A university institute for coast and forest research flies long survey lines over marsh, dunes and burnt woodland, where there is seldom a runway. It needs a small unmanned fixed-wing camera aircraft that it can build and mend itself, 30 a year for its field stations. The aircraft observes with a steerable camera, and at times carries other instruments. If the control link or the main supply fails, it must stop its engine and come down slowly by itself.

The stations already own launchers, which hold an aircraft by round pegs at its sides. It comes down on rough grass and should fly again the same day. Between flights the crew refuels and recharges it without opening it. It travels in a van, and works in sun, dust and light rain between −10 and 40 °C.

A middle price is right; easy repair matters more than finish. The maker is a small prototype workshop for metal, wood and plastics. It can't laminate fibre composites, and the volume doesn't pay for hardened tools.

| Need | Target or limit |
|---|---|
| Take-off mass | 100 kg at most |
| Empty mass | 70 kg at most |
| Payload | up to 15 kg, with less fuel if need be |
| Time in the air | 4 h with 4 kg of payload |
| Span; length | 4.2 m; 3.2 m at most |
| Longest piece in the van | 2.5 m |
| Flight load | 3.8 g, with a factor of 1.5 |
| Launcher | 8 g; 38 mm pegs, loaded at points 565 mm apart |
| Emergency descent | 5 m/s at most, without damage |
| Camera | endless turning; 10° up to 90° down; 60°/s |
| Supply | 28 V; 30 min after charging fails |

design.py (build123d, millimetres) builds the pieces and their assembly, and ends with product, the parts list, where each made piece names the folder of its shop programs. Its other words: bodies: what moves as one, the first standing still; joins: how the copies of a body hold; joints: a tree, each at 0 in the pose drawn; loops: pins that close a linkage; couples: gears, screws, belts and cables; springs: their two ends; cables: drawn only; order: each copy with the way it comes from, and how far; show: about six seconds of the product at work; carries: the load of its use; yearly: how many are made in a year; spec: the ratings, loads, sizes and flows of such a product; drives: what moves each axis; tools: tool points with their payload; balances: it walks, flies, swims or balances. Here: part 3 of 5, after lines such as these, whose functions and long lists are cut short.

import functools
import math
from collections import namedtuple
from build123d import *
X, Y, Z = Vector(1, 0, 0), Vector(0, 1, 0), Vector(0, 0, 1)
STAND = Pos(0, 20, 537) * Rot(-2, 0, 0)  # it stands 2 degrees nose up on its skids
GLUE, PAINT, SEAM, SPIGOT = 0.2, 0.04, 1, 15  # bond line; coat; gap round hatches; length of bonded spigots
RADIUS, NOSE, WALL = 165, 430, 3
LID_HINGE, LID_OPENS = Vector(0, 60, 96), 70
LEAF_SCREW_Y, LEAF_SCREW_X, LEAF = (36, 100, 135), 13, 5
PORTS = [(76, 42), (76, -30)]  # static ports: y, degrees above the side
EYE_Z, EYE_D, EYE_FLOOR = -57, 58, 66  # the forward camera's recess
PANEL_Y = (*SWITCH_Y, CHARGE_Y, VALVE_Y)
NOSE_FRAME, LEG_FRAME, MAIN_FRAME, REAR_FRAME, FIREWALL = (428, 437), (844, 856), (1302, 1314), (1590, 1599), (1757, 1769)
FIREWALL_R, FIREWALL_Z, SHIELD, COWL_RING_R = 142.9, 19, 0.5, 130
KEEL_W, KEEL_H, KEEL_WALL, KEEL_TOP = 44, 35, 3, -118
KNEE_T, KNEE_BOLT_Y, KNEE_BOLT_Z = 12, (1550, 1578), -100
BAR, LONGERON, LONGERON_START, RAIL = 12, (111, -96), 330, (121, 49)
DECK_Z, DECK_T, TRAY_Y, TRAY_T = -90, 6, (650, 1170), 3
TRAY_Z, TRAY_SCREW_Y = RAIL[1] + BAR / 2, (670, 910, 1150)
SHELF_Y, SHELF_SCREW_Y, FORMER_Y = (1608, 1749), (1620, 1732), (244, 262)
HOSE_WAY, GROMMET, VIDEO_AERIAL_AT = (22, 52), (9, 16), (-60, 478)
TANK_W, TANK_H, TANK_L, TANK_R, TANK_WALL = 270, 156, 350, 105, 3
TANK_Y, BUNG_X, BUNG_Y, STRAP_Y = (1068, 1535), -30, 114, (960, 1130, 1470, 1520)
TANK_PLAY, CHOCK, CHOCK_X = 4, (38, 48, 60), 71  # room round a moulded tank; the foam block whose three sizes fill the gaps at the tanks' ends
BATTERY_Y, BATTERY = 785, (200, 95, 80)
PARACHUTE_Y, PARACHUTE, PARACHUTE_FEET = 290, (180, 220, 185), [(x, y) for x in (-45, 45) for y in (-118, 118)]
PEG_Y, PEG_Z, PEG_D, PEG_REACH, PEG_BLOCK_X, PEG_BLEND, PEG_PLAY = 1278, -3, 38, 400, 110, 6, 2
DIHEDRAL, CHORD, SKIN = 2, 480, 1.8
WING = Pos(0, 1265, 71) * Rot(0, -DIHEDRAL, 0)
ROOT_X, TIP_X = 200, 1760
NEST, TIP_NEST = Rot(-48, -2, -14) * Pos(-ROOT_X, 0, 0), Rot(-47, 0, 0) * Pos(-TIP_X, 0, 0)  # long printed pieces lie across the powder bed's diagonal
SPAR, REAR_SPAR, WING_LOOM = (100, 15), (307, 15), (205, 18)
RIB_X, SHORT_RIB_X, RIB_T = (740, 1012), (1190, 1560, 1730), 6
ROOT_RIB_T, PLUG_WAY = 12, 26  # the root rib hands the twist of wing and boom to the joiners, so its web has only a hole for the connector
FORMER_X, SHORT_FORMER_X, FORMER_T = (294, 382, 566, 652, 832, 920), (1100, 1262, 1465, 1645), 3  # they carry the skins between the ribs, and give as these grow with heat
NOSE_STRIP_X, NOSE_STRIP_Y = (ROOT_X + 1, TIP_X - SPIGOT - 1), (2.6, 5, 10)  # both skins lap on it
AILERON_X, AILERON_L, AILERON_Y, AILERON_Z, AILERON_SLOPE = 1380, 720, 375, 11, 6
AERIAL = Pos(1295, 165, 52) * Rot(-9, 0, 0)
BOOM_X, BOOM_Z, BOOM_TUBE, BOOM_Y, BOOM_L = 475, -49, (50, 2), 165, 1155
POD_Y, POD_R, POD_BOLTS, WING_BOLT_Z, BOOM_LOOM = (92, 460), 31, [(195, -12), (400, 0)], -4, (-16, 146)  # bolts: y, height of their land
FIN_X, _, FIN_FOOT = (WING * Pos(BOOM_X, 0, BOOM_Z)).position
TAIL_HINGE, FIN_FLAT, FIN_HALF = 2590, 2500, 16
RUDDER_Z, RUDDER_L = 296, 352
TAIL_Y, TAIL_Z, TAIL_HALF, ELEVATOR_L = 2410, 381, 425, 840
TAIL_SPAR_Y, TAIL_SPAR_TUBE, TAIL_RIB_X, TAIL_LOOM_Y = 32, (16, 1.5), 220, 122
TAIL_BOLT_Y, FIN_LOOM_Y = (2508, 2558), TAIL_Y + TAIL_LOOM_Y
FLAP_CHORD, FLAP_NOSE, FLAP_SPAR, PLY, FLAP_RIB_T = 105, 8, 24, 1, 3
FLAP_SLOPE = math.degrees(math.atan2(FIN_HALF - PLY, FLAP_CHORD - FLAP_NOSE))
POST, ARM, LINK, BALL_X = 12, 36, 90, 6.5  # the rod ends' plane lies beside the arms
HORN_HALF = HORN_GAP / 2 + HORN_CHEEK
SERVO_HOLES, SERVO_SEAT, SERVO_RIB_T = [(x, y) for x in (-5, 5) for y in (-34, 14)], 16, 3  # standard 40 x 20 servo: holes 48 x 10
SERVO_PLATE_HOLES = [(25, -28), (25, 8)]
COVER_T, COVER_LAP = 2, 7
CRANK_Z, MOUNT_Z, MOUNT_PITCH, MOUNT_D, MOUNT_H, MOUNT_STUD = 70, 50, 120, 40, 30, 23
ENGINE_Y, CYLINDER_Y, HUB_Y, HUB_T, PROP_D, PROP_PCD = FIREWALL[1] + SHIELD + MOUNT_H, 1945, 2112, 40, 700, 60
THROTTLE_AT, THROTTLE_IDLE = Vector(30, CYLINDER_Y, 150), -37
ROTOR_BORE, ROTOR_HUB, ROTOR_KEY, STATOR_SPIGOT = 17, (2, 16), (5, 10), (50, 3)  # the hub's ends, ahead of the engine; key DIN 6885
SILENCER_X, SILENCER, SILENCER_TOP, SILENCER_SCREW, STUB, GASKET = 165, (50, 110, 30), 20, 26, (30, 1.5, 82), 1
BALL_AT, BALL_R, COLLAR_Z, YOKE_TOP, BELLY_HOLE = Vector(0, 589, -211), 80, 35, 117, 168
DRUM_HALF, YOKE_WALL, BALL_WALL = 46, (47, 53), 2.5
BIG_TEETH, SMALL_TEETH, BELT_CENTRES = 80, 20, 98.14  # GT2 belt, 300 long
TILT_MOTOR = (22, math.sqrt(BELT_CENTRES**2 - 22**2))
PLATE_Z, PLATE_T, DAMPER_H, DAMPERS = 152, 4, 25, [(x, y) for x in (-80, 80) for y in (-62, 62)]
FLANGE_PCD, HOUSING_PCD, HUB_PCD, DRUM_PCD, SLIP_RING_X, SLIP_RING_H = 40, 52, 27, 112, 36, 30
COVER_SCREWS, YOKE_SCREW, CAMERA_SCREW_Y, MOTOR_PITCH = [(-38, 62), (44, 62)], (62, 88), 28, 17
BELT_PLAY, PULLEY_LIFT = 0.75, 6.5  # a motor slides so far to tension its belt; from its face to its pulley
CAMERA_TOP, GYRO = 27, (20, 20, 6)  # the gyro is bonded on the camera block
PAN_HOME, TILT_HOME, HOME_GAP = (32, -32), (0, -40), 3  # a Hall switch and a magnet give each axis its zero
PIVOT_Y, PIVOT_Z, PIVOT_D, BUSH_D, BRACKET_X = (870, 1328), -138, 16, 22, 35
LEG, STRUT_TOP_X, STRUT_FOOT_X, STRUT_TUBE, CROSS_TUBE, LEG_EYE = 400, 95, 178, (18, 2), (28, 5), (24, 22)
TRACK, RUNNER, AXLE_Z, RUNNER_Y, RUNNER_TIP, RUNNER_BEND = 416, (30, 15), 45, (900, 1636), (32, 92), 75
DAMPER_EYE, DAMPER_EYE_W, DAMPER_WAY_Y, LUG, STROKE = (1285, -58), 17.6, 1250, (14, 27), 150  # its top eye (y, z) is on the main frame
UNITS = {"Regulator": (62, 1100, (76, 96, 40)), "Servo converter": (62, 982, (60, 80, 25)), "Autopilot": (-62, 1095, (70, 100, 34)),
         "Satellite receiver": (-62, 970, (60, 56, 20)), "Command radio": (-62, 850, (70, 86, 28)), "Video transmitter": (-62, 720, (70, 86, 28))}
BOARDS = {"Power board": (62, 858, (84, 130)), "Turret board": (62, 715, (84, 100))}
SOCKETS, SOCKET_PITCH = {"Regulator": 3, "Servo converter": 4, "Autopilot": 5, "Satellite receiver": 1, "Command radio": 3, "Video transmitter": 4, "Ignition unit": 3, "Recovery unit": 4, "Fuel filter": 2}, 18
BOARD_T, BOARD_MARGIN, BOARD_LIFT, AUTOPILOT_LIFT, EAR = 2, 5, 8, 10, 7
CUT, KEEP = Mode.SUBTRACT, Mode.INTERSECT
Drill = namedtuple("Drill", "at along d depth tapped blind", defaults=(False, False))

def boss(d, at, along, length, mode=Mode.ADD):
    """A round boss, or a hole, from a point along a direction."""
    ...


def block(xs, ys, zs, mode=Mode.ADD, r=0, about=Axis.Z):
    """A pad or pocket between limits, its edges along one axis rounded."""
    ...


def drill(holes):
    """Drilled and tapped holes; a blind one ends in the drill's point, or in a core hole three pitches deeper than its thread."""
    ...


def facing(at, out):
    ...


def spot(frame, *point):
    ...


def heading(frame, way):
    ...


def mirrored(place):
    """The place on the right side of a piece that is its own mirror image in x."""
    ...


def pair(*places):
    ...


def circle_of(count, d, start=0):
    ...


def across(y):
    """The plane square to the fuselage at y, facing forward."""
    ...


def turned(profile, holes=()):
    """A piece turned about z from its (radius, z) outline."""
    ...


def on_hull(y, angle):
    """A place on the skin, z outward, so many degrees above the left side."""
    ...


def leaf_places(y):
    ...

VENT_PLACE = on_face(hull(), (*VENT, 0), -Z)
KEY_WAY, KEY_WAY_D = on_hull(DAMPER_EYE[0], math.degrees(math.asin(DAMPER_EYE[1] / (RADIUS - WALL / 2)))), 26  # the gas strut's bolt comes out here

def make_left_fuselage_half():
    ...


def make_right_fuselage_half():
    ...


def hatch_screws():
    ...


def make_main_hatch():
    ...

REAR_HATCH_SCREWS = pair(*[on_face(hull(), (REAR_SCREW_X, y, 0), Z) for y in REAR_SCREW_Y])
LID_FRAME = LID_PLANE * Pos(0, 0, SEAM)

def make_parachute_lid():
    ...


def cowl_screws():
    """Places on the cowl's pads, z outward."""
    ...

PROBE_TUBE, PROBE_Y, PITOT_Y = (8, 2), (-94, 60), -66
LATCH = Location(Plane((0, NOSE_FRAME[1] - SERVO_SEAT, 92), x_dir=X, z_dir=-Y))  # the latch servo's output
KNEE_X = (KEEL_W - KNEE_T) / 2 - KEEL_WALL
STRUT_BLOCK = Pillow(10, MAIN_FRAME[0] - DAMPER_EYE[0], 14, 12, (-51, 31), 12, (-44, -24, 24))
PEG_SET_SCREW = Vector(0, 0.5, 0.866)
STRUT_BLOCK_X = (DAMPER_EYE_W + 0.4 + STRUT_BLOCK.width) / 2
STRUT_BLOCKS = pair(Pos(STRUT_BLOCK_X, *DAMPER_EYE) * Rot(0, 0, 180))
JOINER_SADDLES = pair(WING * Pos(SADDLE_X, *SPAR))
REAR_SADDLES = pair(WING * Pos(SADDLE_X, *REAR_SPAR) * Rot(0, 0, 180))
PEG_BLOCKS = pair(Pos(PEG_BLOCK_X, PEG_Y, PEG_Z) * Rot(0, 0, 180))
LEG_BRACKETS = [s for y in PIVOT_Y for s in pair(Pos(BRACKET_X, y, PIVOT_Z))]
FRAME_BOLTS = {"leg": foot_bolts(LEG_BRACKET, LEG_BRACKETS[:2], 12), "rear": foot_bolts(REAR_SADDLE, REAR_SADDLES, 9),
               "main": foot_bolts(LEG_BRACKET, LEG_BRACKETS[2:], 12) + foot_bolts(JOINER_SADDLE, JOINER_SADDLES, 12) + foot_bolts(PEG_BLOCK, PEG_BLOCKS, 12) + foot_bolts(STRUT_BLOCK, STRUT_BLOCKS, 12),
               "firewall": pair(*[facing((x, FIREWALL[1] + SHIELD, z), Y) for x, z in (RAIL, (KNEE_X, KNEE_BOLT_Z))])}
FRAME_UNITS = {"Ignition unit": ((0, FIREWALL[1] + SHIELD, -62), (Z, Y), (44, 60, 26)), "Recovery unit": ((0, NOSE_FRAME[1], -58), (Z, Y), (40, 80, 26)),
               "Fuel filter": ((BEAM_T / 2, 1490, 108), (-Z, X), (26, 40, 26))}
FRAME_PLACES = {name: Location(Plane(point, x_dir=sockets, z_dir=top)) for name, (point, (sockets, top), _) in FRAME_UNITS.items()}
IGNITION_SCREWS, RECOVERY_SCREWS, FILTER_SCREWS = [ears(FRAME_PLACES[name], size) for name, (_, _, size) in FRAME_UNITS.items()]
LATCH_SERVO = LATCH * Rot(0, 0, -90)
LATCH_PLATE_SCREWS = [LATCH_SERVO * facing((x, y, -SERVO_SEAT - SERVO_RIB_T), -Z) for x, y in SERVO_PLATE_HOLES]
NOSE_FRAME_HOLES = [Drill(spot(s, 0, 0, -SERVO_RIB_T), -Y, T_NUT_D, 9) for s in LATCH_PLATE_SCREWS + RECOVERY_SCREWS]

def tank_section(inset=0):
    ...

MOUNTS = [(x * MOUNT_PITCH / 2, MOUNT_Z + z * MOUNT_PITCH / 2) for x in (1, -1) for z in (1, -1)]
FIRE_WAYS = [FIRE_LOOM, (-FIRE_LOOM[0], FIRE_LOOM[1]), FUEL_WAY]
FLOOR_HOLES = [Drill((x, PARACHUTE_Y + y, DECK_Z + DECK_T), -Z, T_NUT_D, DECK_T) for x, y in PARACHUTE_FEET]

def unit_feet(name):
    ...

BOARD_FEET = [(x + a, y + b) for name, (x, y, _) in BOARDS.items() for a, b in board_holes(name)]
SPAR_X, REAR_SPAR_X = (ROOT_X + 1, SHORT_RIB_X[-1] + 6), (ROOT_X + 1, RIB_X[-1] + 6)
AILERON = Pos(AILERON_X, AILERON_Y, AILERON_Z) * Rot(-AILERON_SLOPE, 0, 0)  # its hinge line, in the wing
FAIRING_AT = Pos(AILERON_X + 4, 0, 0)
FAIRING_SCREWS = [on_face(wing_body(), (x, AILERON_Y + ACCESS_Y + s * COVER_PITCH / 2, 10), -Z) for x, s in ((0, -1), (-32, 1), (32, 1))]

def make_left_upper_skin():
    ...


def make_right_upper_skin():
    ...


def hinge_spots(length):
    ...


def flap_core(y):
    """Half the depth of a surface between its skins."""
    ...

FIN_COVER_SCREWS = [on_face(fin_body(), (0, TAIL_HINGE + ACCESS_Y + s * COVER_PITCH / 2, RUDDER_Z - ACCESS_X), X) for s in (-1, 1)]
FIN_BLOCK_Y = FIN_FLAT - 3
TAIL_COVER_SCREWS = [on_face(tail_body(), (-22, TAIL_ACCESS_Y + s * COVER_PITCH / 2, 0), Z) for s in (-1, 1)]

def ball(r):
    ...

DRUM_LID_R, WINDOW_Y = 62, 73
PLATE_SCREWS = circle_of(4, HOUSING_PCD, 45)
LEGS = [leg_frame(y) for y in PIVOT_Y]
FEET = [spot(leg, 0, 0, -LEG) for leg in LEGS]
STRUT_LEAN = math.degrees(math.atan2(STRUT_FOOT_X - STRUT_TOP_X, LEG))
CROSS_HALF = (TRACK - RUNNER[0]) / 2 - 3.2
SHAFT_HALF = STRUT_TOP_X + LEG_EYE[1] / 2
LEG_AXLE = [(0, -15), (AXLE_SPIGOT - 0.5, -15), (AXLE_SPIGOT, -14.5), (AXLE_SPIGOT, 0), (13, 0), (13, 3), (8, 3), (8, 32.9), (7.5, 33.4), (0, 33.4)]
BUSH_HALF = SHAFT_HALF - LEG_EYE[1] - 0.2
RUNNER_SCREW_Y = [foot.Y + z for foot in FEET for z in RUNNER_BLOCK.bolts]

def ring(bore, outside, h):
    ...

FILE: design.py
def bobbin(d, outside, h, stud=0):
    """A rubber mount or spacer, tapped at the top, and below tapped too or with a stud."""
    depth = min(1.25 * d + 1.5, h - 2 if stud else h / 2 - 1)
    foot = [(0, -stud), (d / 2, -stud), (d / 2, 0)] if stud else [(0, depth), (d / 2, depth), (d / 2, 0)]
    return turned([*foot, (outside / 2, 0), (outside / 2, h), (d / 2, h), (d / 2, h - depth), (0, h - depth)])


def make_servo_case():
    with BuildPart() as p:
        block((-10, 10), (-30, 10), (-44, -6), r=1.5)
        block((-9.5, 9.5), (-37, 17), (-SERVO_SEAT, 2.5 - SERVO_SEAT))
        boss(13, (0, 0, -6), Z, 2)
        boss(6.05, (0, 0, -4), -Z, 8, CUT)
        for x, y in SERVO_HOLES:
            boss(3.2, (x, y, -SERVO_SEAT), Z, 3, CUT)
    return p.part


def lever():
    with BuildSketch() as s:
        Circle(6.5)
        Polygon((5.5, 0), (4, ARM), (-4, ARM), (-5.5, 0), align=None)
        with Locations((0, ARM)):
            Circle(4)
            Circle(1.5, mode=CUT)
    return s.sketch


def make_servo_arm():
    with BuildPart() as p:
        extrude(lever(), 2, both=True)
        boss(6, (0, 0, -2), -Z, 9.9)
    return p.part


def make_rod_end():
    with BuildPart() as p:
        boss(12, X * -2.5, X, 5)
        boss(6, Y * 4, Y, 16)
        boss(3, Y * 20, -Y, 12, CUT)
        add(ball(4.05), mode=CUT)
    return p.part


def make_rod_end_ball():
    with BuildPart() as p:
        add(ball(4))
        boss(4.6, X * -4.5, X, 9)
        boss(3, X * -4.5, X, 9, CUT)
    return p.part


def make_hinge_fork():
    with BuildPart() as p:
        boss(6, X * -2.5, X, 5)
        boss(5, Y * -2, -Y, 11)
        block((-1.05, 1.05), (-3.3, 4), (-4, 4), CUT)
        boss(2, X * -2, X, 4)
    return p.part


def make_hinge_tongue():
    with BuildPart() as p:
        boss(5.6, X * -1, X, 2)
        block((-1, 1), (1.5, 5), (-1.5, 1.5))
        boss(5, Y * 4.5, Y, 25.5)
        boss(2.05, X * -1, X, 2, CUT)
    return p.part


def case(name, fins=False, feet=(0,), hole=3.6):
    """A unit in its case, with two ears and keyed sockets toward +x."""
    (w, l, h), sockets = {**UNITS, **FRAME_UNITS}[name][2], SOCKETS[name]
    with BuildPart() as p:
        block((-w / 2, w / 2), (-l / 2 - 2 * EAR, l / 2 + 2 * EAR), (0, 3), r=4)
        block((-w / 2, w / 2), (-l / 2, l / 2), (0, h), r=4)
        for k in range(sockets):
            y = (k - (sockets - 1) / 2) * SOCKET_PITCH
            block((w / 2, w / 2 + 6), (y - 7, y + 7), (6, 16))
            block((w / 2 + 2, w / 2 + 6), (y - 5.5, y + 5.5), (7.5, 14.5), CUT)
        for k in range(-3, 4) if fins else ():
            block((k * 9 - 2.5, k * 9 + 2.5), (-l / 2, l / 2), (h - 10, h), CUT)
        for x in feet:
            for s in (1, -1):
                boss(hole, (x, s * (l / 2 + EAR), 0), Z, 3, CUT)
    return p.part


def rounded_box(size, r):
    with BuildPart() as p:
        Box(*size, align=(Align.CENTER, Align.CENTER, Align.MIN))
        fillet(p.edges(), r)
    return p.part


def make_parachute():
    with BuildPart() as p:
        add(rounded_box(PARACHUTE, 40))
        block((-60, 60), (-125, 125), (0, 3), r=8)
        for x, y in PARACHUTE_FEET:
            boss(4.5, (x, y, 0), Z, 3, CUT)
    return p.part


def band(outline, width=25, t=1.2):
    """Webbing drawn tight round an outline."""
    with BuildPart() as p:
        with BuildSketch(across(0)):
            add(outline)
            offset(amount=t + 0.03)
            add(Face(outline.face().outer_wire().offset_2d(0.03)), mode=CUT)
        extrude(amount=width / 2, both=True)
    return p.part


def make_tank_strap():
    corner, centre = Vector(KEEL_W / 2, KEEL_TOP - KEEL_H), Vector(TANK_W / 2 - TANK_R, KEEL_TOP + TANK_R)
    reach = corner - centre
    touch = centre + (reach.normalized() * TANK_R).rotate(Axis.Z, math.degrees(math.acos(TANK_R / reach.length)))
    with BuildSketch() as s:
        add(tank_section())
        Polygon((corner.X, corner.Y), (touch.X, touch.Y), (-touch.X, touch.Y), (-corner.X, corner.Y), align=None)
    return band(s.sketch)


def make_battery_strap():
    with BuildSketch() as s:
        with Locations((0, -DECK_T)):
            Rectangle(BATTERY[0], BATTERY[2] + DECK_T, align=(Align.CENTER, Align.MIN))
        fillet(s.vertices().group_by(Axis.Y)[-1], 6)
    return band(s.sketch)


def make_frame_edging():
    """Pads the rear frame's window."""
    with BuildPart() as p:
        with BuildSketch(across(REAR_FRAME[1])):
            add(tank_section(GLUE / 2 - TANK_PLAY))
            add(tank_section(), mode=CUT)
            with Locations((0, KEEL_TOP)):
                Rectangle(KEEL_W + 2, 20, mode=CUT)
        extrude(amount=REAR_FRAME[1] - REAR_FRAME[0])
    return p.part


NIPPLES, NIPPLE_Z, NIPPLE_L = {"top": 7, "pickup": -7}, 11, 16


def make_tank_bung():
    """It is squeezed by a tenth in the tank's hole. Its tails are elbows, so that the hoses lie along the tank."""
    with BuildPart() as p:
        add(turned([(0, -8), (14.5, -8), (16.7, -5), (16.7, 0), (19, 0), (19, 6), (0, 6)]))
        for x in NIPPLES.values():
            boss(8, (x, 0, 6), Z, NIPPLE_Z - 2)
            boss(5, (x, 0, NIPPLE_Z), Y, NIPPLE_L)
            boss(3.5, (x, 0, -8), Z, NIPPLE_Z + 10, CUT)
            boss(3, (x, 0, NIPPLE_Z), Y, NIPPLE_L, CUT)
    return p.part


def flanged(bore, d, length, flange, t):
    """A bush that goes in along -z, with its flange on z = 0."""
    return turned([(bore / 2, -length), (d / 2, -length), (d / 2, 0), (flange / 2, 0), (flange / 2, t), (bore / 2, t)])


def make_pan_nut():
    with BuildPart() as p:
        add(ring(25, 38, 9))
        with BuildSketch():
            with PolarLocations(19, 4):
                Rectangle(4, 5)
        extrude(amount=9, mode=CUT)
    return p.part


def make_exhaust_gasket():
    with BuildPart() as p:
        with BuildSketch():
            RectangleRounded(36, 66, 4)
            Circle(12, mode=CUT)
            with Locations((0, SILENCER_SCREW), (0, -SILENCER_SCREW)):
                Circle(2.75, mode=CUT)
        extrude(amount=GASKET)
    return p.part


def make_nose_camera():
    with BuildPart() as p:
        boss(28, (0, 0, 0), Z, 5.5)
        block((-26, 26), (-14, 14), (-3, 0), r=4)
        block((-16, 16), (-14, 14), (-28, 0), r=2)
        for s in (1, -1):
            boss(3.2, (s * 22, 0, 0), -Z, 3, CUT)
    return p.part


def make_zoom_camera():
    with BuildPart() as p:
        block((-25, 25), (-38, 38), (-CAMERA_TOP, CAMERA_TOP), r=3, about=Axis.Y)
        boss(40, Y * 38, Y, 17)
        drill(ZOOM_CAMERA_HOLES)
    return p.part


ZOOM_CAMERA_HOLES = [Drill((25, s * CAMERA_SCREW_Y, 0), -X, 3, 6, True) for s in (1, -1)]
MOTOR_HOLES = [Drill((s * MOTOR_PITCH / 2, 0, 0), -Z, 3, 6, True) for s in (1, -1)]


def make_gear_motor():
    with BuildPart() as p:
        add(turned([(0, -62), (11, -62), (11, -52), (12.2, -52), (12.2, -21), (12.5, -21), (12.5, 0), (3.5, 0), (3.5, 2.5), (2.02, 2.5), (2.02, -10), (0, -10)]))
        drill(MOTOR_HOLES)
    return p.part


def make_motor_shaft():
    with BuildPart() as p:
        boss(4, Z * -9.9, Z, 29.9)
        block((1.5, 3), (-2, 2), (8, 20), CUT)
    return p.part


def pulley_radius(teeth):
    return teeth / math.pi - 0.25


def pulley_holes(teeth, bore):
    return [Drill((bore / 2 + 6, 0, 12), -X, 3, 6.2, True)]


def pulley(teeth, bore):
    r = pulley_radius(teeth)
    with BuildPart() as p:
        with BuildSketch(Plane.XY.offset(1)):
            Circle(r)
            with PolarLocations(r - 0.2, teeth):
                Circle(0.55, mode=CUT)
        extrude(amount=7)
        for z in (0, 8):
            boss(2 * r + 3.6, Z * z, Z, 1)
        boss(bore + 12, Z * 9, Z, 6)
        boss(bore, (0, 0, 0), Z, 15, CUT)
        drill(pulley_holes(teeth, bore))
    return p.part


def make_belt():
    with BuildPart() as p:
        with BuildSketch(Plane.XY.offset(1.5)):
            for more, mode in ((0.8, Mode.ADD), (0.02, CUT)):
                a, b = pulley_radius(BIG_TEETH) + more, pulley_radius(SMALL_TEETH) + more
                s = (a - b) / BELT_CENTRES
                c = math.sqrt(1 - s * s)
                with BuildLine(mode=Mode.PRIVATE) as loop:
                    big = ThreePointArc((-a * c, a * s), (0, -a), (a * c, a * s))
                    small = ThreePointArc((b * c, BELT_CENTRES + b * s), (0, BELT_CENTRES + b), (-b * c, BELT_CENTRES + b * s))
                    Line(big @ 1, small @ 0)
                    Line(small @ 1, big @ 0)
                make_face(loop.edges(), mode=mode)
        extrude(amount=6)
    return p.part


def make_slip_ring():
    with BuildPart() as p:
        block((-SLIP_RING_X - 6, SLIP_RING_X + 6), (-13, 13), (0, 2.5), r=6)
        boss(22, (0, 0, 0), Z, 28)
        boss(12.1, (0, 0, 0), Z, 20, CUT)
        for s in (1, -1):
            boss(3.4, (s * SLIP_RING_X, 0, 0), Z, 3, CUT)
    return p.part


THROTTLE = Pos(THROTTLE_AT)
THROTTLE_SERVO = THROTTLE * Pos(0, -LINK, 0) * Rot(0, 90, 0)
THROTTLE_PLATE_SCREWS = [THROTTLE_SERVO * Pos(x, y, -SERVO_SEAT) for x, y in SERVO_PLATE_HOLES]
GENERATOR_SCREWS = [facing((x, ENGINE_Y - 4, CRANK_Z + z), -Y) for x, z in circle_of(3, 84, 90)]
CARBURETTOR_SCREWS = [Pos(0, CYLINDER_Y + s * 30, CRANK_Z + 51) for s in (1, -1)]
SILENCER_SCREWS = pair(*[facing((SILENCER_X, CYLINDER_Y + s * SILENCER_SCREW, SILENCER_TOP - SILENCER[2] - SHIELD), -Z) for s in (1, -1)])
ENGINE_HOLES = [Drill(spot(s, 0, 0, -t), -heading(s, Z), d, depth, True) for group, t, d, depth in
                ((THROTTLE_PLATE_SCREWS, SERVO_RIB_T, 4, 9), (GENERATOR_SCREWS, 4, 4, 8), (CARBURETTOR_SCREWS, 5, 5, 12), (SILENCER_SCREWS, SHIELD + SILENCER[2] + GASKET, 5, 12)) for s in group]
CRANK_HOLES = [Drill((x, HUB_Y, z), -Y, 6, 16, True) for x, z in circle_of(6, PROP_PCD)] + [Drill((0, ENGINE_Y - ROTOR_HUB[1] + 0.5, 0), Y, 8, 18, True)]
KEY_Y, KEY_Z = ENGINE_Y - sum(ROTOR_HUB) / 2, ROTOR_BORE / 2 - 3


def make_engine():
    crank = lambda y, x=0: (x, y, CRANK_Z)
    with BuildPart() as p:
        block((-72, 72), (ENGINE_Y, ENGINE_Y + 8), (MOUNT_Z - 72, MOUNT_Z + 68), r=12, about=Axis.Y)
        boss(70, crank(ENGINE_Y), Y, 90)
        boss(84, crank(CYLINDER_Y - 60), Y, 120)
        boss(54, crank(CYLINDER_Y), Y, 135)
        block((-22, 22), (CYLINDER_Y - 38, CYLINDER_Y + 38), (CRANK_Z, CRANK_Z + 46))
        block((0, THROTTLE_AT.X - SERVO_SEAT - SERVO_RIB_T), (1820, 1870), (CRANK_Z, 132))
        for s in (1, -1):
            boss(60, crank(CYLINDER_Y), X * s, 180)
            for k in range(11):
                boss(96, crank(CYLINDER_Y, s * (72 + 9 * k)), X * s, 3)
            boss(18, crank(CYLINDER_Y, s * 180), X * s, 26)
            block(sorted((s * (SILENCER_X - 18), s * (SILENCER_X + 18))), (CYLINDER_Y - 33, CYLINDER_Y + 33), (SILENCER_TOP + GASKET, CRANK_Z - 22))
            boss(24, (s * SILENCER_X, CYLINDER_Y, SILENCER_TOP), Z, 20, CUT)
        boss(25.1, crank(ENGINE_Y), Y, 300, CUT)
        boss(STATOR_SPIGOT[0] + 0.04, crank(ENGINE_Y), Y, STATOR_SPIGOT[1] + 0.5, CUT)
        for x, z in MOUNTS:
            boss(8.5, (x, ENGINE_Y, z), Y, 8, CUT)
        drill(ENGINE_HOLES)
    return p.part


def make_crankshaft():
    with BuildPart() as p:
        boss(25, Y * ENGINE_Y, Y, HUB_Y - ENGINE_Y)
        boss(25, Y * ENGINE_Y, -Y, ROTOR_HUB[0])
        boss(ROTOR_BORE, Y * ENGINE_Y, -Y, ROTOR_HUB[1] - 0.5)
        with BuildSketch(Plane((0, KEY_Y, KEY_Z))):
            SlotOverall(*ROTOR_KEY[::-1], rotation=90)
        extrude(amount=ROTOR_KEY[0], mode=CUT)
        boss(44, Y * (CYLINDER_Y + 135.2), Y, 20)
        boss(82, Y * HUB_Y, -Y, 16)
        boss(20, Y * HUB_Y, Y, 20)
        drill(CRANK_HOLES)
    return p.part


def make_rotor_key():
    with BuildPart() as p:
        with BuildSketch():
            SlotOverall(*ROTOR_KEY[::-1], rotation=90)
        extrude(amount=ROTOR_KEY[0])
    return p.part


def make_generator_rotor():
    """Keyed to the crank's stub, and screwed against its shoulder."""
    with BuildPart() as p:
        add(ring(ROTOR_BORE + 0.02, 44, 22))
        boss(26, Z * (ROTOR_HUB[1] - ROTOR_HUB[0]), Z, 10, CUT)
        block((-ROTOR_KEY[0] / 2 - 0.01, ROTOR_KEY[0] / 2 + 0.01), (0, KEY_Z + ROTOR_KEY[0] + 0.3), (0, 22), CUT)
    return p.part


def make_generator():
    """Its spigot centres it in the engine's plate."""
    with BuildPart() as p:
        boss(STATOR_SPIGOT[0], (0, 0, 0), -Z, STATOR_SPIGOT[1])
        boss(72, (0, 0, 0), Z, 26)
        boss(94, (0, 0, 0), Z, 4)
        boss(44.6, Z * 26, -Z, 26 + STATOR_SPIGOT[1], CUT)
        for x, y in circle_of(3, 84, 90):
            boss(4.5, (x, y, 0), Z, 4, CUT)
    return p.part


def make_carburettor():
    with BuildPart() as p:
        base = CRANK_Z + 46 - THROTTLE_AT.Z
        block((-20, 20), (-37, 37), (base, base + 5), r=8)
        block((-22, 26), (-18, 18), (base + 5, 16), r=4)
        add(Solid.make_cone(15, 24, 10, Plane((0, 0, 16))))
        boss(48, Z * 26, Z, 18)
        boss(6.05, X * 26, -X, 8, CUT)
        for s in (1, -1):
            boss(5.5, (0, s * 30, base), Z, 5, CUT)
    return p.part


def make_propeller():
    with BuildPart() as p:
        with BuildPart() as blade:
            for r, chord, t in ((25, 52, 34), (70, 56, 24), (120, 66, 15), (190, 68, 10), (260, 58, 7), (320, 40, 4.5), (PROP_D / 2, 18, 2.5)):
                with BuildSketch(Plane.YZ.offset(r)):
                    Ellipse(chord / 2, t / 2, rotation=90 - min(math.degrees(math.atan2(76, r)), 30 if r > 40 else 8))
            loft()
        add(blade.part.rotate(Axis.Y, 180))
        boss(88, Y * -(HUB_T / 2), Y, HUB_T)
        for d, spots in ((20.1, [(0, 0)]), (6.3, circle_of(6, PROP_PCD))):
            for x, z in spots:
                boss(d, (x, -30, z), Y, 60, CUT)
    return p.part


DAMPER_TOP, DAMPER_FOOT = spot(STAND, 0, *DAMPER_EYE), FEET[0] + Vector(0, *LUG)
DAMPER_L = (DAMPER_TOP - DAMPER_FOOT).length
DAMPER = Location(Plane(DAMPER_FOOT, x_dir=X, z_dir=DAMPER_TOP - DAMPER_FOOT))
PISTON, CYLINDER_L = (166, 174), 184


def make_strut_cylinder():
    with BuildPart() as p:
        add(turned([(0, 6), (7, 6), (7, 11), (14, 14), (18, 20), (18, CYLINDER_L), (15.55, CYLINDER_L), (15.55, PISTON[1]), (16.55, PISTON[1]), (16.55, PISTON[0] - STROKE + 4), (13.5, PISTON[0] - STROKE), (0, PISTON[0] - STROKE)]))
        boss(20, X * -8, X, 16)
        boss(8.1, X * -8, X, 16, CUT)
    return p.part


def make_strut_piston():
    with BuildPart() as p:
        add(turned([(0, PISTON[0]), (13.4, PISTON[0]), (16.5, PISTON[0] + 4.2), (16.5, PISTON[1]), (15.5, PISTON[1]), (15.5, DAMPER_L - 42), (8, DAMPER_L - 34), (8, DAMPER_L - 7), (0, DAMPER_L - 7)]))
        boss(22, (-DAMPER_EYE_W / 2, 0, DAMPER_L), X, DAMPER_EYE_W)
        boss(STRUT_BLOCK.bore + 0.1, (-DAMPER_EYE_W / 2, 0, DAMPER_L), X, DAMPER_EYE_W, CUT)
    return p.part


VIDEO_AERIAL = [(0, -50), (4, -50), (5, -48), (5, -4), (7, -4), (7, 0), (3.2, 0), (3.2, 14), (0, 14)]
AERIAL_BASE = [(0, -14), (4, -14), (4, 0), (7, 0), (7, 8), (10.5, 10), (10.5, 78), (6.05, 78), (6.05, 60), (0, 60)]
AERIAL_WHIP = [(0, 60), (6, 60), (6, 215), (3, 222), (2, 1160), (0, 1160)]
STATIC_PORT = [(0.6, -12), (1.2, -12), (1.2, -4), (2.95, -4), (2.95, 0.05), (4.5, 0.05), (4.5, 0.8), (0.6, 0.8)]


# Where each copy stands. Of a pair, the left one comes first

def at(frame, *places):
    return [frame * place for place in places]


def along_x(x, y=0, z=0):
    """For a tube along y: from that point toward +x."""
    return Pos(x, y, z) * Rot(0, 0, -90)


def axial(x, y=0, z=0):
    """For a piece about z: its axis along +x."""
    return Location(Plane((x, y, z), x_dir=Y, z_dir=X))


def forward(y, x=0, z=0):
    return Location(Plane((x, y, z), x_dir=X, z_dir=-Y))


def lifted(places, z):
    return [place * Pos(0, 0, z) for place in places]


LEFT_WING, TURRET, TAIL, FIN = STAND * WING, STAND * Pos(BALL_AT), STAND * Pos(0, TAIL_Y, TAIL_Z), STAND * Pos(FIN_X, 0, 0)
RIGHT_WING = mirrored(LEFT_WING)
ON_FIN = Location(Plane((0, 0, 0), x_dir=-Z, z_dir=X))  # stands a control's frame up, its horn inboard

# A control: its frame on the hinge line (x along it, y aft, the arms down), the arms' lean, the surface's length, its range
Control = namedtuple("Control", "frame lean length range right", defaults=(False,))
AILERON_FRAME, RUDDER_FRAME = LEFT_WING * Pos(AILERON.position), FIN * Pos(0, TAIL_HINGE, RUDDER_Z) * ON_FIN
CONTROLS = {"left aileron": Control(AILERON_FRAME, -AILERON_SLOPE, AILERON_L, (-20, 20)), "right aileron": Control(AILERON_FRAME, -AILERON_SLOPE, AILERON_L, (-20, 20), True),
            "left rudder": Control(RUDDER_FRAME, 0, RUDDER_L, (-25, 25)), "right rudder": Control(RUDDER_FRAME, 0, RUDDER_L, (-25, 25), True),
            "elevator": Control(STAND * Pos(0, TAIL_HINGE, TAIL_Z), 0, ELEVATOR_L, (-20, 20)), "throttle": Control(STAND * THROTTLE, THROTTLE_IDLE, 0, (0, 75))}


def on_control(c, *places):
    return [mirrored(c.frame * place) if c.right else c.frame * place for place in places]


def on_controls(places, surfaces=False):
    return [q for c in CONTROLS.values() if c.length or not surfaces for q in on_control(c, *places(c))]


def link_eyes(c):
    return [Pos(spot(Pos(0, y, 0) * Rot(c.lean, 0, 0), BALL_X, 0, -ARM)) for y in (-LINK, 0)]


def flap_skins(*names):
    """Both skins of those surfaces; on the right they lie turned over."""
    sides = [Pos(0, FLAP_NOSE, s * flap_core(FLAP_NOSE)) * Rot(-s * FLAP_SLOPE, 0, 0) * Pos(0, 0, s * PLY / 2) for s in (1, -1)]
    return [q * Rot(0, 180 * c.right, 0) for c in map(CONTROLS.get, names) for q in on_control(c, *at(Rot(c.lean, 0, 0), *sides))]

def chock(size, face, way, z):
    """A pair of chocks against a frame's face, turned so that the size which fills the gap lies fore and aft."""
    turn = (Rot(0, 0, 90) * Rot(90, 0, 0), Rot(90, 0, 0), Rot(0, 90, 0))[size]
    return pair(STAND * Pos(CHOCK_X, face + way * CHOCK[size] / 2, z) * turn * Pos(0, -CHOCK[2] / 2, 0))


TANKS = at(STAND, Pos(0, TANK_Y[0], 0), Pos(0, TANK_Y[1], 0) * Rot(0, 0, 180))
ARM_DOWN = Rot(0, 90, 0) * Rot(0, 0, -90)
SERVOS = on_controls(lambda c: [Pos(0, -LINK, 0) * Rot(0, 90, 0)]) + [STAND * LATCH_SERVO]
LEG_SIDES = [leg * Rot(0, 0, turn) for leg in LEGS for turn in (0, 180)]
STRUT = Location(Plane((STRUT_TOP_X, 0, 0), x_dir=X.rotate(Axis.Y, -STRUT_LEAN), z_dir=Y))
SKID_WASHERS = [side * axial(x, 0, z) for x, z in ((SHAFT_HALF, 0), (CROSS_HALF + LEG_AXLE[-1][1], -LEG)) for side in LEG_SIDES]
FRAME_WASHERS = at(STAND, *FRAME_BOLTS["leg"], *FRAME_BOLTS["main"], *FRAME_BOLTS["rear"], *FRAME_BOLTS["firewall"])
LID_SCREWS = at(STAND, *[s for y in LEAF_SCREW_Y[1:] for s in leaf_places(y)])
YOKE = at(TURRET, Pos(0, 0, 0), Rot(0, 0, 180))
PAN_MOTOR, TILT_MOTOR_PLACE = TURRET * Pos(0, BELT_CENTRES, PLATE_Z), TURRET * axial(YOKE_WALL[1] - PLATE_T, *TILT_MOTOR)
BIG_PULLEYS = at(TURRET, Pos(0, 0, PLATE_Z + PULLEY_LIFT), Location(Plane((YOKE_WALL[1] - PLATE_T + PULLEY_LIFT, 0, 0), x_dir=Vector(0, *TILT_MOTOR).cross(X), z_dir=X)))
SMALL_PULLEYS = lifted([PAN_MOTOR, TILT_MOTOR_PLACE], PULLEY_LIFT)
PAN_BEARINGS, TILT_BEARINGS = at(TURRET, Pos(0, 0, PLATE_Z - 23), Pos(0, 0, PLATE_Z - 7)), at(TURRET, *pair(axial(YOKE_WALL[0])))
BOOM_BOLTS = pair(*[LEFT_WING * facing((BOOM_X, y, BOOM_Z - POD_R + 2), -Z) for y, _ in POD_BOLTS])
TAIL_BOLTS = pair(*[FIN * axial(FIN_HALF + PAINT, y, TAIL_Z) for y in TAIL_BOLT_Y])
MOTOR_WASHERS = [motor * Pos(h.at[0], 0, PLATE_T) for motor in (PAN_MOTOR, TILT_MOTOR_PLACE) for h in MOTOR_HOLES]
PROPELLER_WASHERS = [STAND * facing((x, HUB_Y + HUB_T + 6, CRANK_Z + z), Y) for x, z in circle_of(6, PROP_PCD)]
SWITCHES = [STAND * on_hull(y, 0) for y in PANEL_Y]
TAIL_BELOW = TAIL * Rot(0, 180, 0)
FIN_PLATE = FIN * Location(Plane((-FIN_HALF - 0.05, TAIL_HINGE - LINK, RUDDER_Z), x_dir=Z, z_dir=-X))
ACCESS_SCREWS = pair(*at(LEFT_WING * FAIRING_AT, *FAIRING_SCREWS)) + pair(*at(FIN, *FIN_COVER_SCREWS)) + at(TAIL_BELOW, *TAIL_COVER_SCREWS)
WING_PLUG_X, BOOM_PLUG_Z, TAIL_PLUG_X = ROOT_X - 24, -30, TAIL_HALF + 6
TRAY_TOP = TRAY_Z + TRAY_T
DECK_TOP = DECK_Z + DECK_T

PLACES = {
    **{name: [STAND] for name in ("Left fuselage half", "Right fuselage half", "Main hatch", "Upper cowl", "Lower cowl", "Cowl ring", "Nose block", "Hinge base", "Hinge strap", "Latch keeper",
                                  "Left sill", "Right sill", "Nose frame", "Leg frame", "Main frame", "Rear frame", "Firewall", "Fire shield", "Camera deck", "Parachute floor", "Equipment tray", "Engine",
                                  "Rear hatch", "Rear sill", "Floor former", "Payload shelf", "Bridle beam", "Frame edging")},
    "Parachute lid": [STAND * LID_FRAME],
    "Keel": [STAND * Pos(0, 0, KEEL_TOP)],
    "Longeron": pair(STAND * Pos(LONGERON[0], LONGERON_START, LONGERON[1])),
    "Rail": pair(STAND * Pos(RAIL[0], NOSE_FRAME[0], RAIL[1])),
    "Joiner saddle": at(STAND, *JOINER_SADDLES), "Rear saddle": at(STAND, *REAR_SADDLES), "Peg block": at(STAND, *PEG_BLOCKS), "Leg bracket": at(STAND, *LEG_BRACKETS),
    "Strut block": at(STAND, STRUT_BLOCKS[0]), "Tapped strut block": at(STAND, STRUT_BLOCKS[1]), "Blanking plug": [STAND * KEY_WAY],
    "Keel knee": pair(STAND * Pos(KNEE_X, 0, 0)), "Knee bolt": pair(*[STAND * axial(KEEL_W / 2, y, PIVOT_Z) for y in KNEE_BOLT_Y]),
    "Frame washer": FRAME_WASHERS, "Frame bolt": lifted(FRAME_WASHERS, 1.6),
    **{name: [STAND * Pos(WING.position + (0, y, z / math.cos(math.radians(DIHEDRAL))))] for name, (y, z) in (("Main joiner", SPAR), ("Rear joiner", REAR_SPAR))},
    "Launch peg": [STAND * along_x(-PEG_REACH, PEG_Y, PEG_Z)], "Peg plug": pair(STAND * axial(PEG_REACH, PEG_Y, PEG_Z)), "Peg collar": pair(STAND * axial(RADIUS, PEG_Y, PEG_Z)),
    "Peg set screw": [STAND * s * facing(PEG_SET_SCREW * (PEG_D / 2 + 8), PEG_SET_SCREW) for s in PEG_BLOCKS],
    "Hatch screw": at(STAND, *hatch_screws(), *REAR_HATCH_SCREWS), "Sill insert": lifted(at(STAND, *REAR_HATCH_SCREWS), -WALL - GLUE - 0.1),
    "Cowl screw": at(STAND, *cowl_screws()), "Cowl insert": lifted(at(STAND, *cowl_screws()), -5.4),
    "Static port": pair(*[STAND * on_hull(*port) for port in PORTS]),
    "Stop switch": SWITCHES[:1], "Master switch": SWITCHES[1:2], "Charging socket": SWITCHES[2:3], "Fuel valve": SWITCHES[3:], "Switch nut": [s * Pos(0, 0, -WALL - 0.5) * Rot(180, 0, 0) for s in SWITCHES],
    "Probe base": [STAND * forward(0)], "Probe tube": [STAND * Pos(0, PROBE_Y[0], 0)], "Pitot head": [STAND * forward(PITOT_Y)],
    "Nose window": [STAND * forward(EYE_FLOOR + 2, 0, EYE_Z)], "Nose camera": [STAND * forward(EYE_FLOOR + 8, 0, EYE_Z)],
    "Nose camera screw": pair(STAND * facing((22, EYE_FLOOR + 11, EYE_Z), Y)),
    "Lid spring": [STAND * Pos(LID_HINGE)], "Hinge pin": [STAND * axial(-22.5, LID_HINGE.Y, LID_HINGE.Z)],
    "Hinge screw": lifted(at(STAND, *leaf_places(LEAF_SCREW_Y[0])), LEAF - 0.5), "Lid screw": lifted(LID_SCREWS, LEAF - 0.5), "Lid nut": [s * Pos(0, 0, -WALL - 0.05) * Rot(180, 0, 0) for s in LID_SCREWS],
    "Latch roller": [STAND * LATCH * Pos(0, ARM, 2)], "Latch screw": [STAND * LATCH * Pos(0, ARM, 10)], "Latch plate screw": at(STAND, *LATCH_PLATE_SCREWS),
    "Parachute": [STAND * Pos(0, PARACHUTE_Y, DECK_TOP)], "Parachute screw": [STAND * Pos(x, PARACHUTE_Y + y, DECK_TOP + 3) for x, y in PARACHUTE_FEET],
    "Plywood nut": [STAND * facing(Vector(h.at) + h.along * h.depth, h.along) for h in NOSE_FRAME_HOLES + FLOOR_HOLES], "Vent fitting": [STAND * VENT_PLACE * Pos(0, 0, 0.1)],
    "Fuel tank": TANKS, "Tank bung": [tank * Pos(BUNG_X, BUNG_Y, KEEL_TOP + TANK_H) for tank in TANKS], "Tank strap": [STAND * Pos(0, y, 0) for y in STRAP_Y],
    "Tank chock": [*chock(0, LEG_FRAME[1], 1, -58), *chock(2, MAIN_FRAME[0], -1, -86), *chock(1, MAIN_FRAME[1], 1, -52), *chock(1, FIREWALL[0], -1, -56)],
    "Battery": [STAND * Pos(0, BATTERY_Y, DECK_TOP)], "Battery strap": [STAND * Pos(0, BATTERY_Y, DECK_TOP)],
    **{name: [STAND * place] for name, place in FRAME_PLACES.items()}, "Ignition screw": at(STAND, *IGNITION_SCREWS), "Filter screw": at(STAND, *FILTER_SCREWS),
    "Recovery screw": at(STAND, *RECOVERY_SCREWS), "Video aerial": [STAND * Pos(*VIDEO_AERIAL_AT, DECK_Z)],
    "Firewall grommet": [STAND * facing((x, FIREWALL[1] + SHIELD, z), Y) for x, z in FIRE_WAYS],
    **{name: [STAND * Pos(x, y, TRAY_TOP + AUTOPILOT_LIFT * (name == "Autopilot")) * Rot(0, 0, 180 * (x > 0))] for name, (x, y, _) in UNITS.items()},
    **{name: [STAND * Pos(x, y, TRAY_TOP + BOARD_LIFT)] for name, (x, y, _) in BOARDS.items()},
    "Board spacer": [STAND * Pos(x, y, TRAY_TOP) for x, y in BOARD_FEET], "Board screw": [STAND * Pos(x, y, TRAY_TOP + BOARD_LIFT + BOARD_T) for x, y in BOARD_FEET],
    "Autopilot damper": [STAND * Pos(x, y, TRAY_TOP) for x, y in unit_feet("Autopilot")],
    "Unit screw": [STAND * Pos(x, y, TRAY_TOP + 3 + AUTOPILOT_LIFT * (name == "Autopilot")) for name in UNITS for x, y in unit_feet(name)],
    "Tray screw": pair(*[STAND * Pos(RAIL[0], y, TRAY_TOP) for y in TRAY_SCREW_Y]), "Shelf screw": pair(*[STAND * Pos(RAIL[0], y, TRAY_TOP) for y in SHELF_SCREW_Y]),

    "Engine mount": [STAND * facing((x, ENGINE_Y - MOUNT_H, z), Y) for x, z in MOUNTS], "Mount nut": [STAND * forward(FIREWALL[0], x, z) for x, z in MOUNTS],
    "Engine bolt": [STAND * facing((x, ENGINE_Y + 8, z), Y) for x, z in MOUNTS],
    "Crankshaft": [STAND * Pos(0, 0, CRANK_Z)], "Generator": [STAND * forward(ENGINE_Y, 0, CRANK_Z)], "Generator rotor": [STAND * forward(ENGINE_Y - ROTOR_HUB[0], 0, CRANK_Z)],
    "Rotor key": [STAND * Pos(0, KEY_Y, CRANK_Z + KEY_Z)], "Rotor washer": [STAND * forward(ENGINE_Y - ROTOR_HUB[1], 0, CRANK_Z)], "Rotor screw": [STAND * forward(ENGINE_Y - ROTOR_HUB[1] - 2, 0, CRANK_Z)],
    "Generator screw": at(STAND, *GENERATOR_SCREWS), "Carburettor": [STAND * Pos(0, CYLINDER_Y, THROTTLE_AT.Z)], "Carburettor screw": at(STAND, *CARBURETTOR_SCREWS),
    "Throttle lever": [STAND * THROTTLE * Rot(THROTTLE_IDLE, 0, 0) * ARM_DOWN], "Throttle plate screw": at(STAND, *THROTTLE_PLATE_SCREWS),
    "Servo plate": lifted(SERVOS[-2:], -SERVO_SEAT),
    **{name: pair(STAND * Pos(SILENCER_X, CYLINDER_Y, SILENCER_TOP)) for name in ("Silencer", "Exhaust gasket")}, "Silencer screw": at(STAND, *SILENCER_SCREWS),
    "Silencer end": pair(*[STAND * Location(Plane((SILENCER_X, CYLINDER_Y + s * SILENCER[1] / 2, SILENCER_TOP - SILENCER[2] / 2), x_dir=X, z_dir=Y * s)) for s in (1, -1)]),
    "Silencer sleeve": [STAND * s * Pos(0, 0, -SHIELD) * Rot(-90, 0, 0) for s in SILENCER_SCREWS],
    "Heat shield": pair(STAND * Pos(SILENCER_X, CYLINDER_Y, SILENCER_TOP - SILENCER[2] - SHIELD) * Rot(0, 0, 90)),
    "Exhaust stub": pair(STAND * Pos(SILENCER_X, CYLINDER_Y, SILENCER_TOP - SILENCER[2]) * Rot(-90, 0, 0)),
    "Propeller": [STAND * Pos(0, HUB_Y + HUB_T / 2, CRANK_Z)], "Crush plate": [STAND * forward(HUB_Y + HUB_T + 6, 0, CRANK_Z)],
    "Propeller washer": PROPELLER_WASHERS, "Propeller bolt": lifted(PROPELLER_WASHERS, 1.8),

    **{f"{side} {name}": [wing * place] for side, wing in (("Left", LEFT_WING), ("Right", RIGHT_WING)) for name, place in (("upper skin", Pos(0, 0, 0)), ("lower skin", Pos(0, 0, 0)))},
    "Left root fairing": [LEFT_WING * NEST.inverse()], "Right root fairing": [mirrored(LEFT_WING * NEST.inverse())],
    "Left wing tip": [LEFT_WING * TIP_NEST.inverse()], "Right wing tip": [mirrored(LEFT_WING * TIP_NEST.inverse())],
    "Main spar": pair(LEFT_WING * along_x(SPAR_X[0], *SPAR)), "Rear spar": pair(LEFT_WING * along_x(REAR_SPAR_X[0], *REAR_SPAR)),
    "Root rib": pair(LEFT_WING * Pos(SPAR_X[0] + ROOT_RIB_T / 2, 0, 0)),
    "Wing rib": pair(*[LEFT_WING * Pos(x, 0, 0) for x in RIB_X]), "Short rib": pair(*[LEFT_WING * Pos(x, 0, 0) for x in SHORT_RIB_X]),
    "Wing former": pair(*[LEFT_WING * Pos(x, 0, 0) for x in FORMER_X]), "Short former": pair(*[LEFT_WING * Pos(x, 0, 0) for x in SHORT_FORMER_X]),
    "Nose strip": pair(LEFT_WING * Pos(sum(NOSE_STRIP_X) / 2, 0, 0)),
    "Boom rib": pair(LEFT_WING * Pos(BOOM_X, 0, 0)), "Wing servo rib": pair(LEFT_WING * Pos(AILERON_X - SERVO_SEAT - SERVO_RIB_T / 2, 0, 0)),
    "Aileron spar": pair(AILERON_FRAME), "Aileron": pair(LEFT_WING * AILERON), "Servo fairing": pair(LEFT_WING * FAIRING_AT),
    "Left fin cover": [FIN], "Right fin cover": [mirrored(FIN)], "Tail cover": [TAIL_BELOW],
    "Access screw": lifted(ACCESS_SCREWS, GLUE + COVER_T), "Anchor nut": lifted(ACCESS_SCREWS, -SKIN - 1.05),
    "Wing connector": pair(LEFT_WING * axial(WING_PLUG_X, *WING_LOOM)),
    "Lead connector": [*pair(LEFT_WING * Pos(BOOM_X + BOOM_LOOM[0], BOOM_LOOM[1], BOOM_PLUG_Z)), mirrored(TAIL * axial(TAIL_PLUG_X, TAIL_LOOM_Y))],
    "Boom plug": pair(*[LEFT_WING * Pos(BOOM_X, y, BOOM_Z) for y, _ in POD_BOLTS]), "Boom grommet": pair(FIN * Pos(0, FIN_LOOM_Y, FIN_FOOT + 19)),
    "Wing bolt": pair(LEFT_WING * facing((BOOM_X, REAR_SPAR[0], WING_BOLT_Z), -Z)),
    "Aerial socket": [LEFT_WING], **{name: [LEFT_WING * AERIAL * Pos(0, 0, 8)] for name in ("Aerial insert", "Aerial base", "Aerial whip")},
    "Boom pod": pair(LEFT_WING * Pos(BOOM_X, 0, 0)), "Boom": pair(LEFT_WING * Pos(BOOM_X, BOOM_Y, BOOM_Z)),
    "Boom washer": BOOM_BOLTS, "Boom bolt": lifted(BOOM_BOLTS, 1.6),
    "Fin root": pair(FIN), "Fin cap": pair(FIN), "Tail cone": pair(FIN * Pos(0, TAIL_HINGE, FIN_FOOT)),
    "Left outer fin skin": [FIN], "Left inner fin skin": [FIN], "Right outer fin skin": [mirrored(FIN)], "Right inner fin skin": [mirrored(FIN)],
    "Fin post": pair(RUDDER_FRAME), "Rudder": pair(RUDDER_FRAME), "Fin rib": pair(FIN * Pos(0, 0, RUDDER_Z + SERVO_SEAT + SERVO_RIB_T / 2) * ON_FIN),
    "Fin block": pair(FIN * Pos(0, FIN_BLOCK_Y, TAIL_Z)), "Fin plate": [FIN_PLATE, mirrored(FIN_PLATE) * Rot(0, 0, 180)],
    "Upper tail skin": [TAIL], "Lower tail skin": [TAIL_BELOW], "Left tail saddle": [TAIL], "Right tail saddle": [TAIL], "Tail blister": [TAIL],
    "Tail rib": pair(TAIL * Pos(TAIL_RIB_X, 0, 0)), "Tail servo rib": [TAIL * Pos(-SERVO_SEAT - SERVO_RIB_T / 2, 0, 0)], "Tail spar": [TAIL * along_x(-TAIL_HALF - SPIGOT, TAIL_SPAR_Y)],
    "Elevator spar": [CONTROLS["elevator"].frame], "Elevator": [CONTROLS["elevator"].frame],
    "Tail washer": TAIL_BOLTS, "Tail bolt": lifted(TAIL_BOLTS, 1.6), "Tail insert": pair(*[FIN * axial(-FIN_HALF - GLUE, y, TAIL_Z) for y in TAIL_BOLT_Y]),

    "Servo": SERVOS, "Servo screw": [s * Pos(x, y, 2.5 - SERVO_SEAT) for s in SERVOS for x, y in SERVO_HOLES],
    "Servo arm": on_controls(lambda c: [Pos(0, -LINK, 0) * Rot(c.lean, 0, 0) * ARM_DOWN]) + [STAND * LATCH],
    "Rod end": on_controls(lambda c: [link_eyes(c)[0], link_eyes(c)[1] * Rot(180, 0, 0)]), "Rod end ball": on_controls(link_eyes),
    "Link screw": on_controls(lambda c: [eye * axial(4.5) for eye in link_eyes(c)[: 1 if c.length else 2]]), "Pushrod": on_controls(lambda c: [link_eyes(c)[1] * facing((0, -10, 0), Y)]),
    "Pushrod nut": on_controls(lambda c: [eye * facing((0, 20 * s, 0), Y * s) for eye, s in zip(link_eyes(c), (1, -1))]),
    "Horn": on_controls(lambda c: [Rot(c.lean, 0, 0) * Pos(BALL_X, 0, 0)], True), "Horn bolt": on_controls(lambda c: [link_eyes(c)[1] * axial(HORN_HALF)], True),
    "Horn nut": on_controls(lambda c: [link_eyes(c)[1] * facing(X * -HORN_HALF, -X)], True),
    "Aileron skin": flap_skins("left aileron", "right aileron"), "Rudder skin": flap_skins("left rudder", "right rudder"), "Elevator skin": flap_skins("elevator"),
    "Flap rib": on_controls(lambda c: [Rot(c.lean, 0, 0) * Pos(s * x, 0, 0) for x in (c.length / 4, (c.length - FLAP_RIB_T) / 2) for s in (1, -1)], True),
    "Hinge fork": on_controls(lambda c: [Pos(x, 0, 0) for x in hinge_spots(c.length)], True),
    "Hinge tongue": on_controls(lambda c: [Pos(x, 0, 0) * Rot(c.lean, 0, 0) for x in hinge_spots(c.length)], True),

    "Camera damper": [TURRET * Pos(x, y, PLATE_Z - DAMPER_H) for x, y in DAMPERS], "Deck screw": [TURRET * facing((x, y, PLATE_Z - DAMPER_H - DECK_T), -Z) for x, y in DAMPERS],
    "Camera plate": [TURRET * Pos(0, 0, PLATE_Z)], "Camera plate screw": [TURRET * Pos(x, y, PLATE_Z + PLATE_T) for x, y in DAMPERS],
    "Pan housing": [TURRET * Pos(0, 0, PLATE_Z)], "Housing screw": [TURRET * Pos(x, y, PLATE_Z + PLATE_T) for x, y in PLATE_SCREWS],
    "Pan bearing outer": PAN_BEARINGS, "Pan bearing inner": PAN_BEARINGS, "Outer spacer": lifted(PAN_BEARINGS[:1], 7), "Inner spacer": lifted(PAN_BEARINGS[:1], 7),
    "Pulley spacer": lifted(PAN_BEARINGS[1:], 7), "Pan shaft": [TURRET * Pos(0, 0, YOKE_TOP)], "Pan nut": lifted(BIG_PULLEYS[:1], 15),
    "Flange screw": [TURRET * Pos(x, y, YOKE_TOP + 4) for x, y in circle_of(4, FLANGE_PCD, 45)],
    "Gear motor": [PAN_MOTOR, TILT_MOTOR_PLACE], "Motor shaft": [PAN_MOTOR, TILT_MOTOR_PLACE],
    "Motor washer": MOTOR_WASHERS, "Motor screw": lifted(MOTOR_WASHERS, 0.5),
    "Home switch": at(TURRET, Pos(*PAN_HOME, PLATE_Z), axial(DRUM_HALF + HOME_GAP - 1, *TILT_HOME)), "Home magnet": at(TURRET, Pos(*PAN_HOME, PLATE_Z - HOME_GAP - 3), axial(DRUM_HALF - 3, *TILT_HOME)),
    "Motor pulley": SMALL_PULLEYS, "Pan pulley": BIG_PULLEYS[:1], "Tilt pulley": BIG_PULLEYS[1:], "Belt": BIG_PULLEYS,
    "Pulley set screw": [s * axial(r + 5, 0, 12) for s, r in zip(SMALL_PULLEYS + BIG_PULLEYS, (1.5, 1.5, 12.5, 7.5))],
    "Slip ring post": [TURRET * Pos(s * SLIP_RING_X, 0, PLATE_Z + PLATE_T) for s in (1, -1)], "Slip ring": [TURRET * Pos(0, 0, PLATE_Z + PLATE_T + SLIP_RING_H)],
    "Slip ring screw": [TURRET * Pos(s * SLIP_RING_X, 0, PLATE_Z + PLATE_T + SLIP_RING_H + 2.5) for s in (1, -1)], "Slip ring rotor": [TURRET * Pos(0, 0, PLATE_Z + PLATE_T + SLIP_RING_H - 15)],
    "Yoke half": YOKE, "Yoke cover": YOKE, "Yoke screw": [half * axial(6, *YOKE_SCREW) for half in YOKE], "Cover screw": [half * axial(YOKE_WALL[1] + 4, *s) for half in YOKE for s in COVER_SCREWS],
    "Yoke insert": [half * s for half in YOKE for s in (*[axial(YOKE_WALL[1], *c) for c in COVER_SCREWS], facing((0, -YOKE_SCREW[0], YOKE_SCREW[1]), -X),
                                                        *[Pos(x, y, YOKE_TOP) for x, y in circle_of(4, FLANGE_PCD, 45) if x > 0])],
    "Tilt bearing outer": TILT_BEARINGS, "Tilt bearing inner": TILT_BEARINGS, "Tilt hub": at(TURRET, *pair(axial(DRUM_HALF - 6))),
    "Camera drum": [TURRET], "Drum lid": [TURRET], "Zoom camera": [TURRET], "Gyro module": [TURRET * Pos(0, 0, CAMERA_TOP)], "Ball window": [TURRET * facing((0, WINDOW_Y, 0), Y)],
    "Hub screw": at(TURRET, *pair(*[axial(DRUM_HALF, y, z) for y, z in circle_of(3, HUB_PCD, 90)])), "Camera screw": [TURRET * axial(DRUM_HALF, s * CAMERA_SCREW_Y) for s in (1, -1)],
    "Drum screw": [TURRET * facing((-DRUM_HALF, y, z), -X) for y, z in circle_of(3, DRUM_PCD, 60)], "Drum insert": [TURRET * facing((3 - DRUM_HALF, y, z), -X) for y, z in circle_of(3, DRUM_PCD, 60)],

    "Pivot fairing": pair(*[STAND * Rot(0, -math.degrees(math.asin(PIVOT_Z / RADIUS)), 0) * Location(Plane((RADIUS, y, 0), x_dir=-Z, z_dir=X)) for y in PIVOT_Y]),
    "Pivot bush": [STAND * axial(-BUSH_HALF, y, PIVOT_Z) for y in PIVOT_Y], "Pivot shaft": [leg * along_x(-SHAFT_HALF) for leg in LEGS],
    "Leg eye": [side * axial(SHAFT_HALF - LEG_EYE[1]) for side in LEG_SIDES], "Leg strut": [side * STRUT for side in LEG_SIDES],
    "Cross tube": [leg * along_x(-CROSS_HALF, 0, -LEG) for leg in LEGS], "Leg axle": [side * axial(CROSS_HALF, 0, -LEG) for side in LEG_SIDES],
    "Skid washer": SKID_WASHERS, "Skid screw": lifted(SKID_WASHERS, 2), "Strut lug": pair(Pos(FEET[0] + X * 10.2)),
    "Strut cylinder": [DAMPER], "Strut piston": [DAMPER],
    "Strut top bolt": [Pos(DAMPER_TOP) * axial(STRUT_BLOCK_X + STRUT_BLOCK.width / 2)], "Strut foot bolt": [Pos(DAMPER_FOOT) * axial(12.2)],
    "Strut nut": [facing(DAMPER_FOOT - X * 12.2, -X)],
    "Runner": pair(Pos(TRACK / 2, 0, 0)), "Runner block": pair(*[Pos(foot + X * TRACK / 2) * Rot(90, 0, 0) for foot in FEET]),
    "Runner screw": pair(*[facing((TRACK / 2, y, 0), -Z) for y in RUNNER_SCREW_Y]),
}


def placed(name, piece):
    return [place * piece for place in PLACES[name]]


if __name__ == "__main__":
    assembly = Compound(children=[
        *placed("Left fuselage half", make_left_fuselage_half()),  # Left fuselage half
        *placed("Right fuselage half", make_right_fuselage_half()),  # Right fuselage half
        *placed("Main hatch", make_main_hatch()),  # Main hatch
        *placed("Parachute lid", make_parachute_lid()),  # Parachute lid
        *placed("Left upper skin", make_left_upper_skin()),  # Left upper skin
        *placed("Right upper skin", make_right_upper_skin()),  # Right upper skin
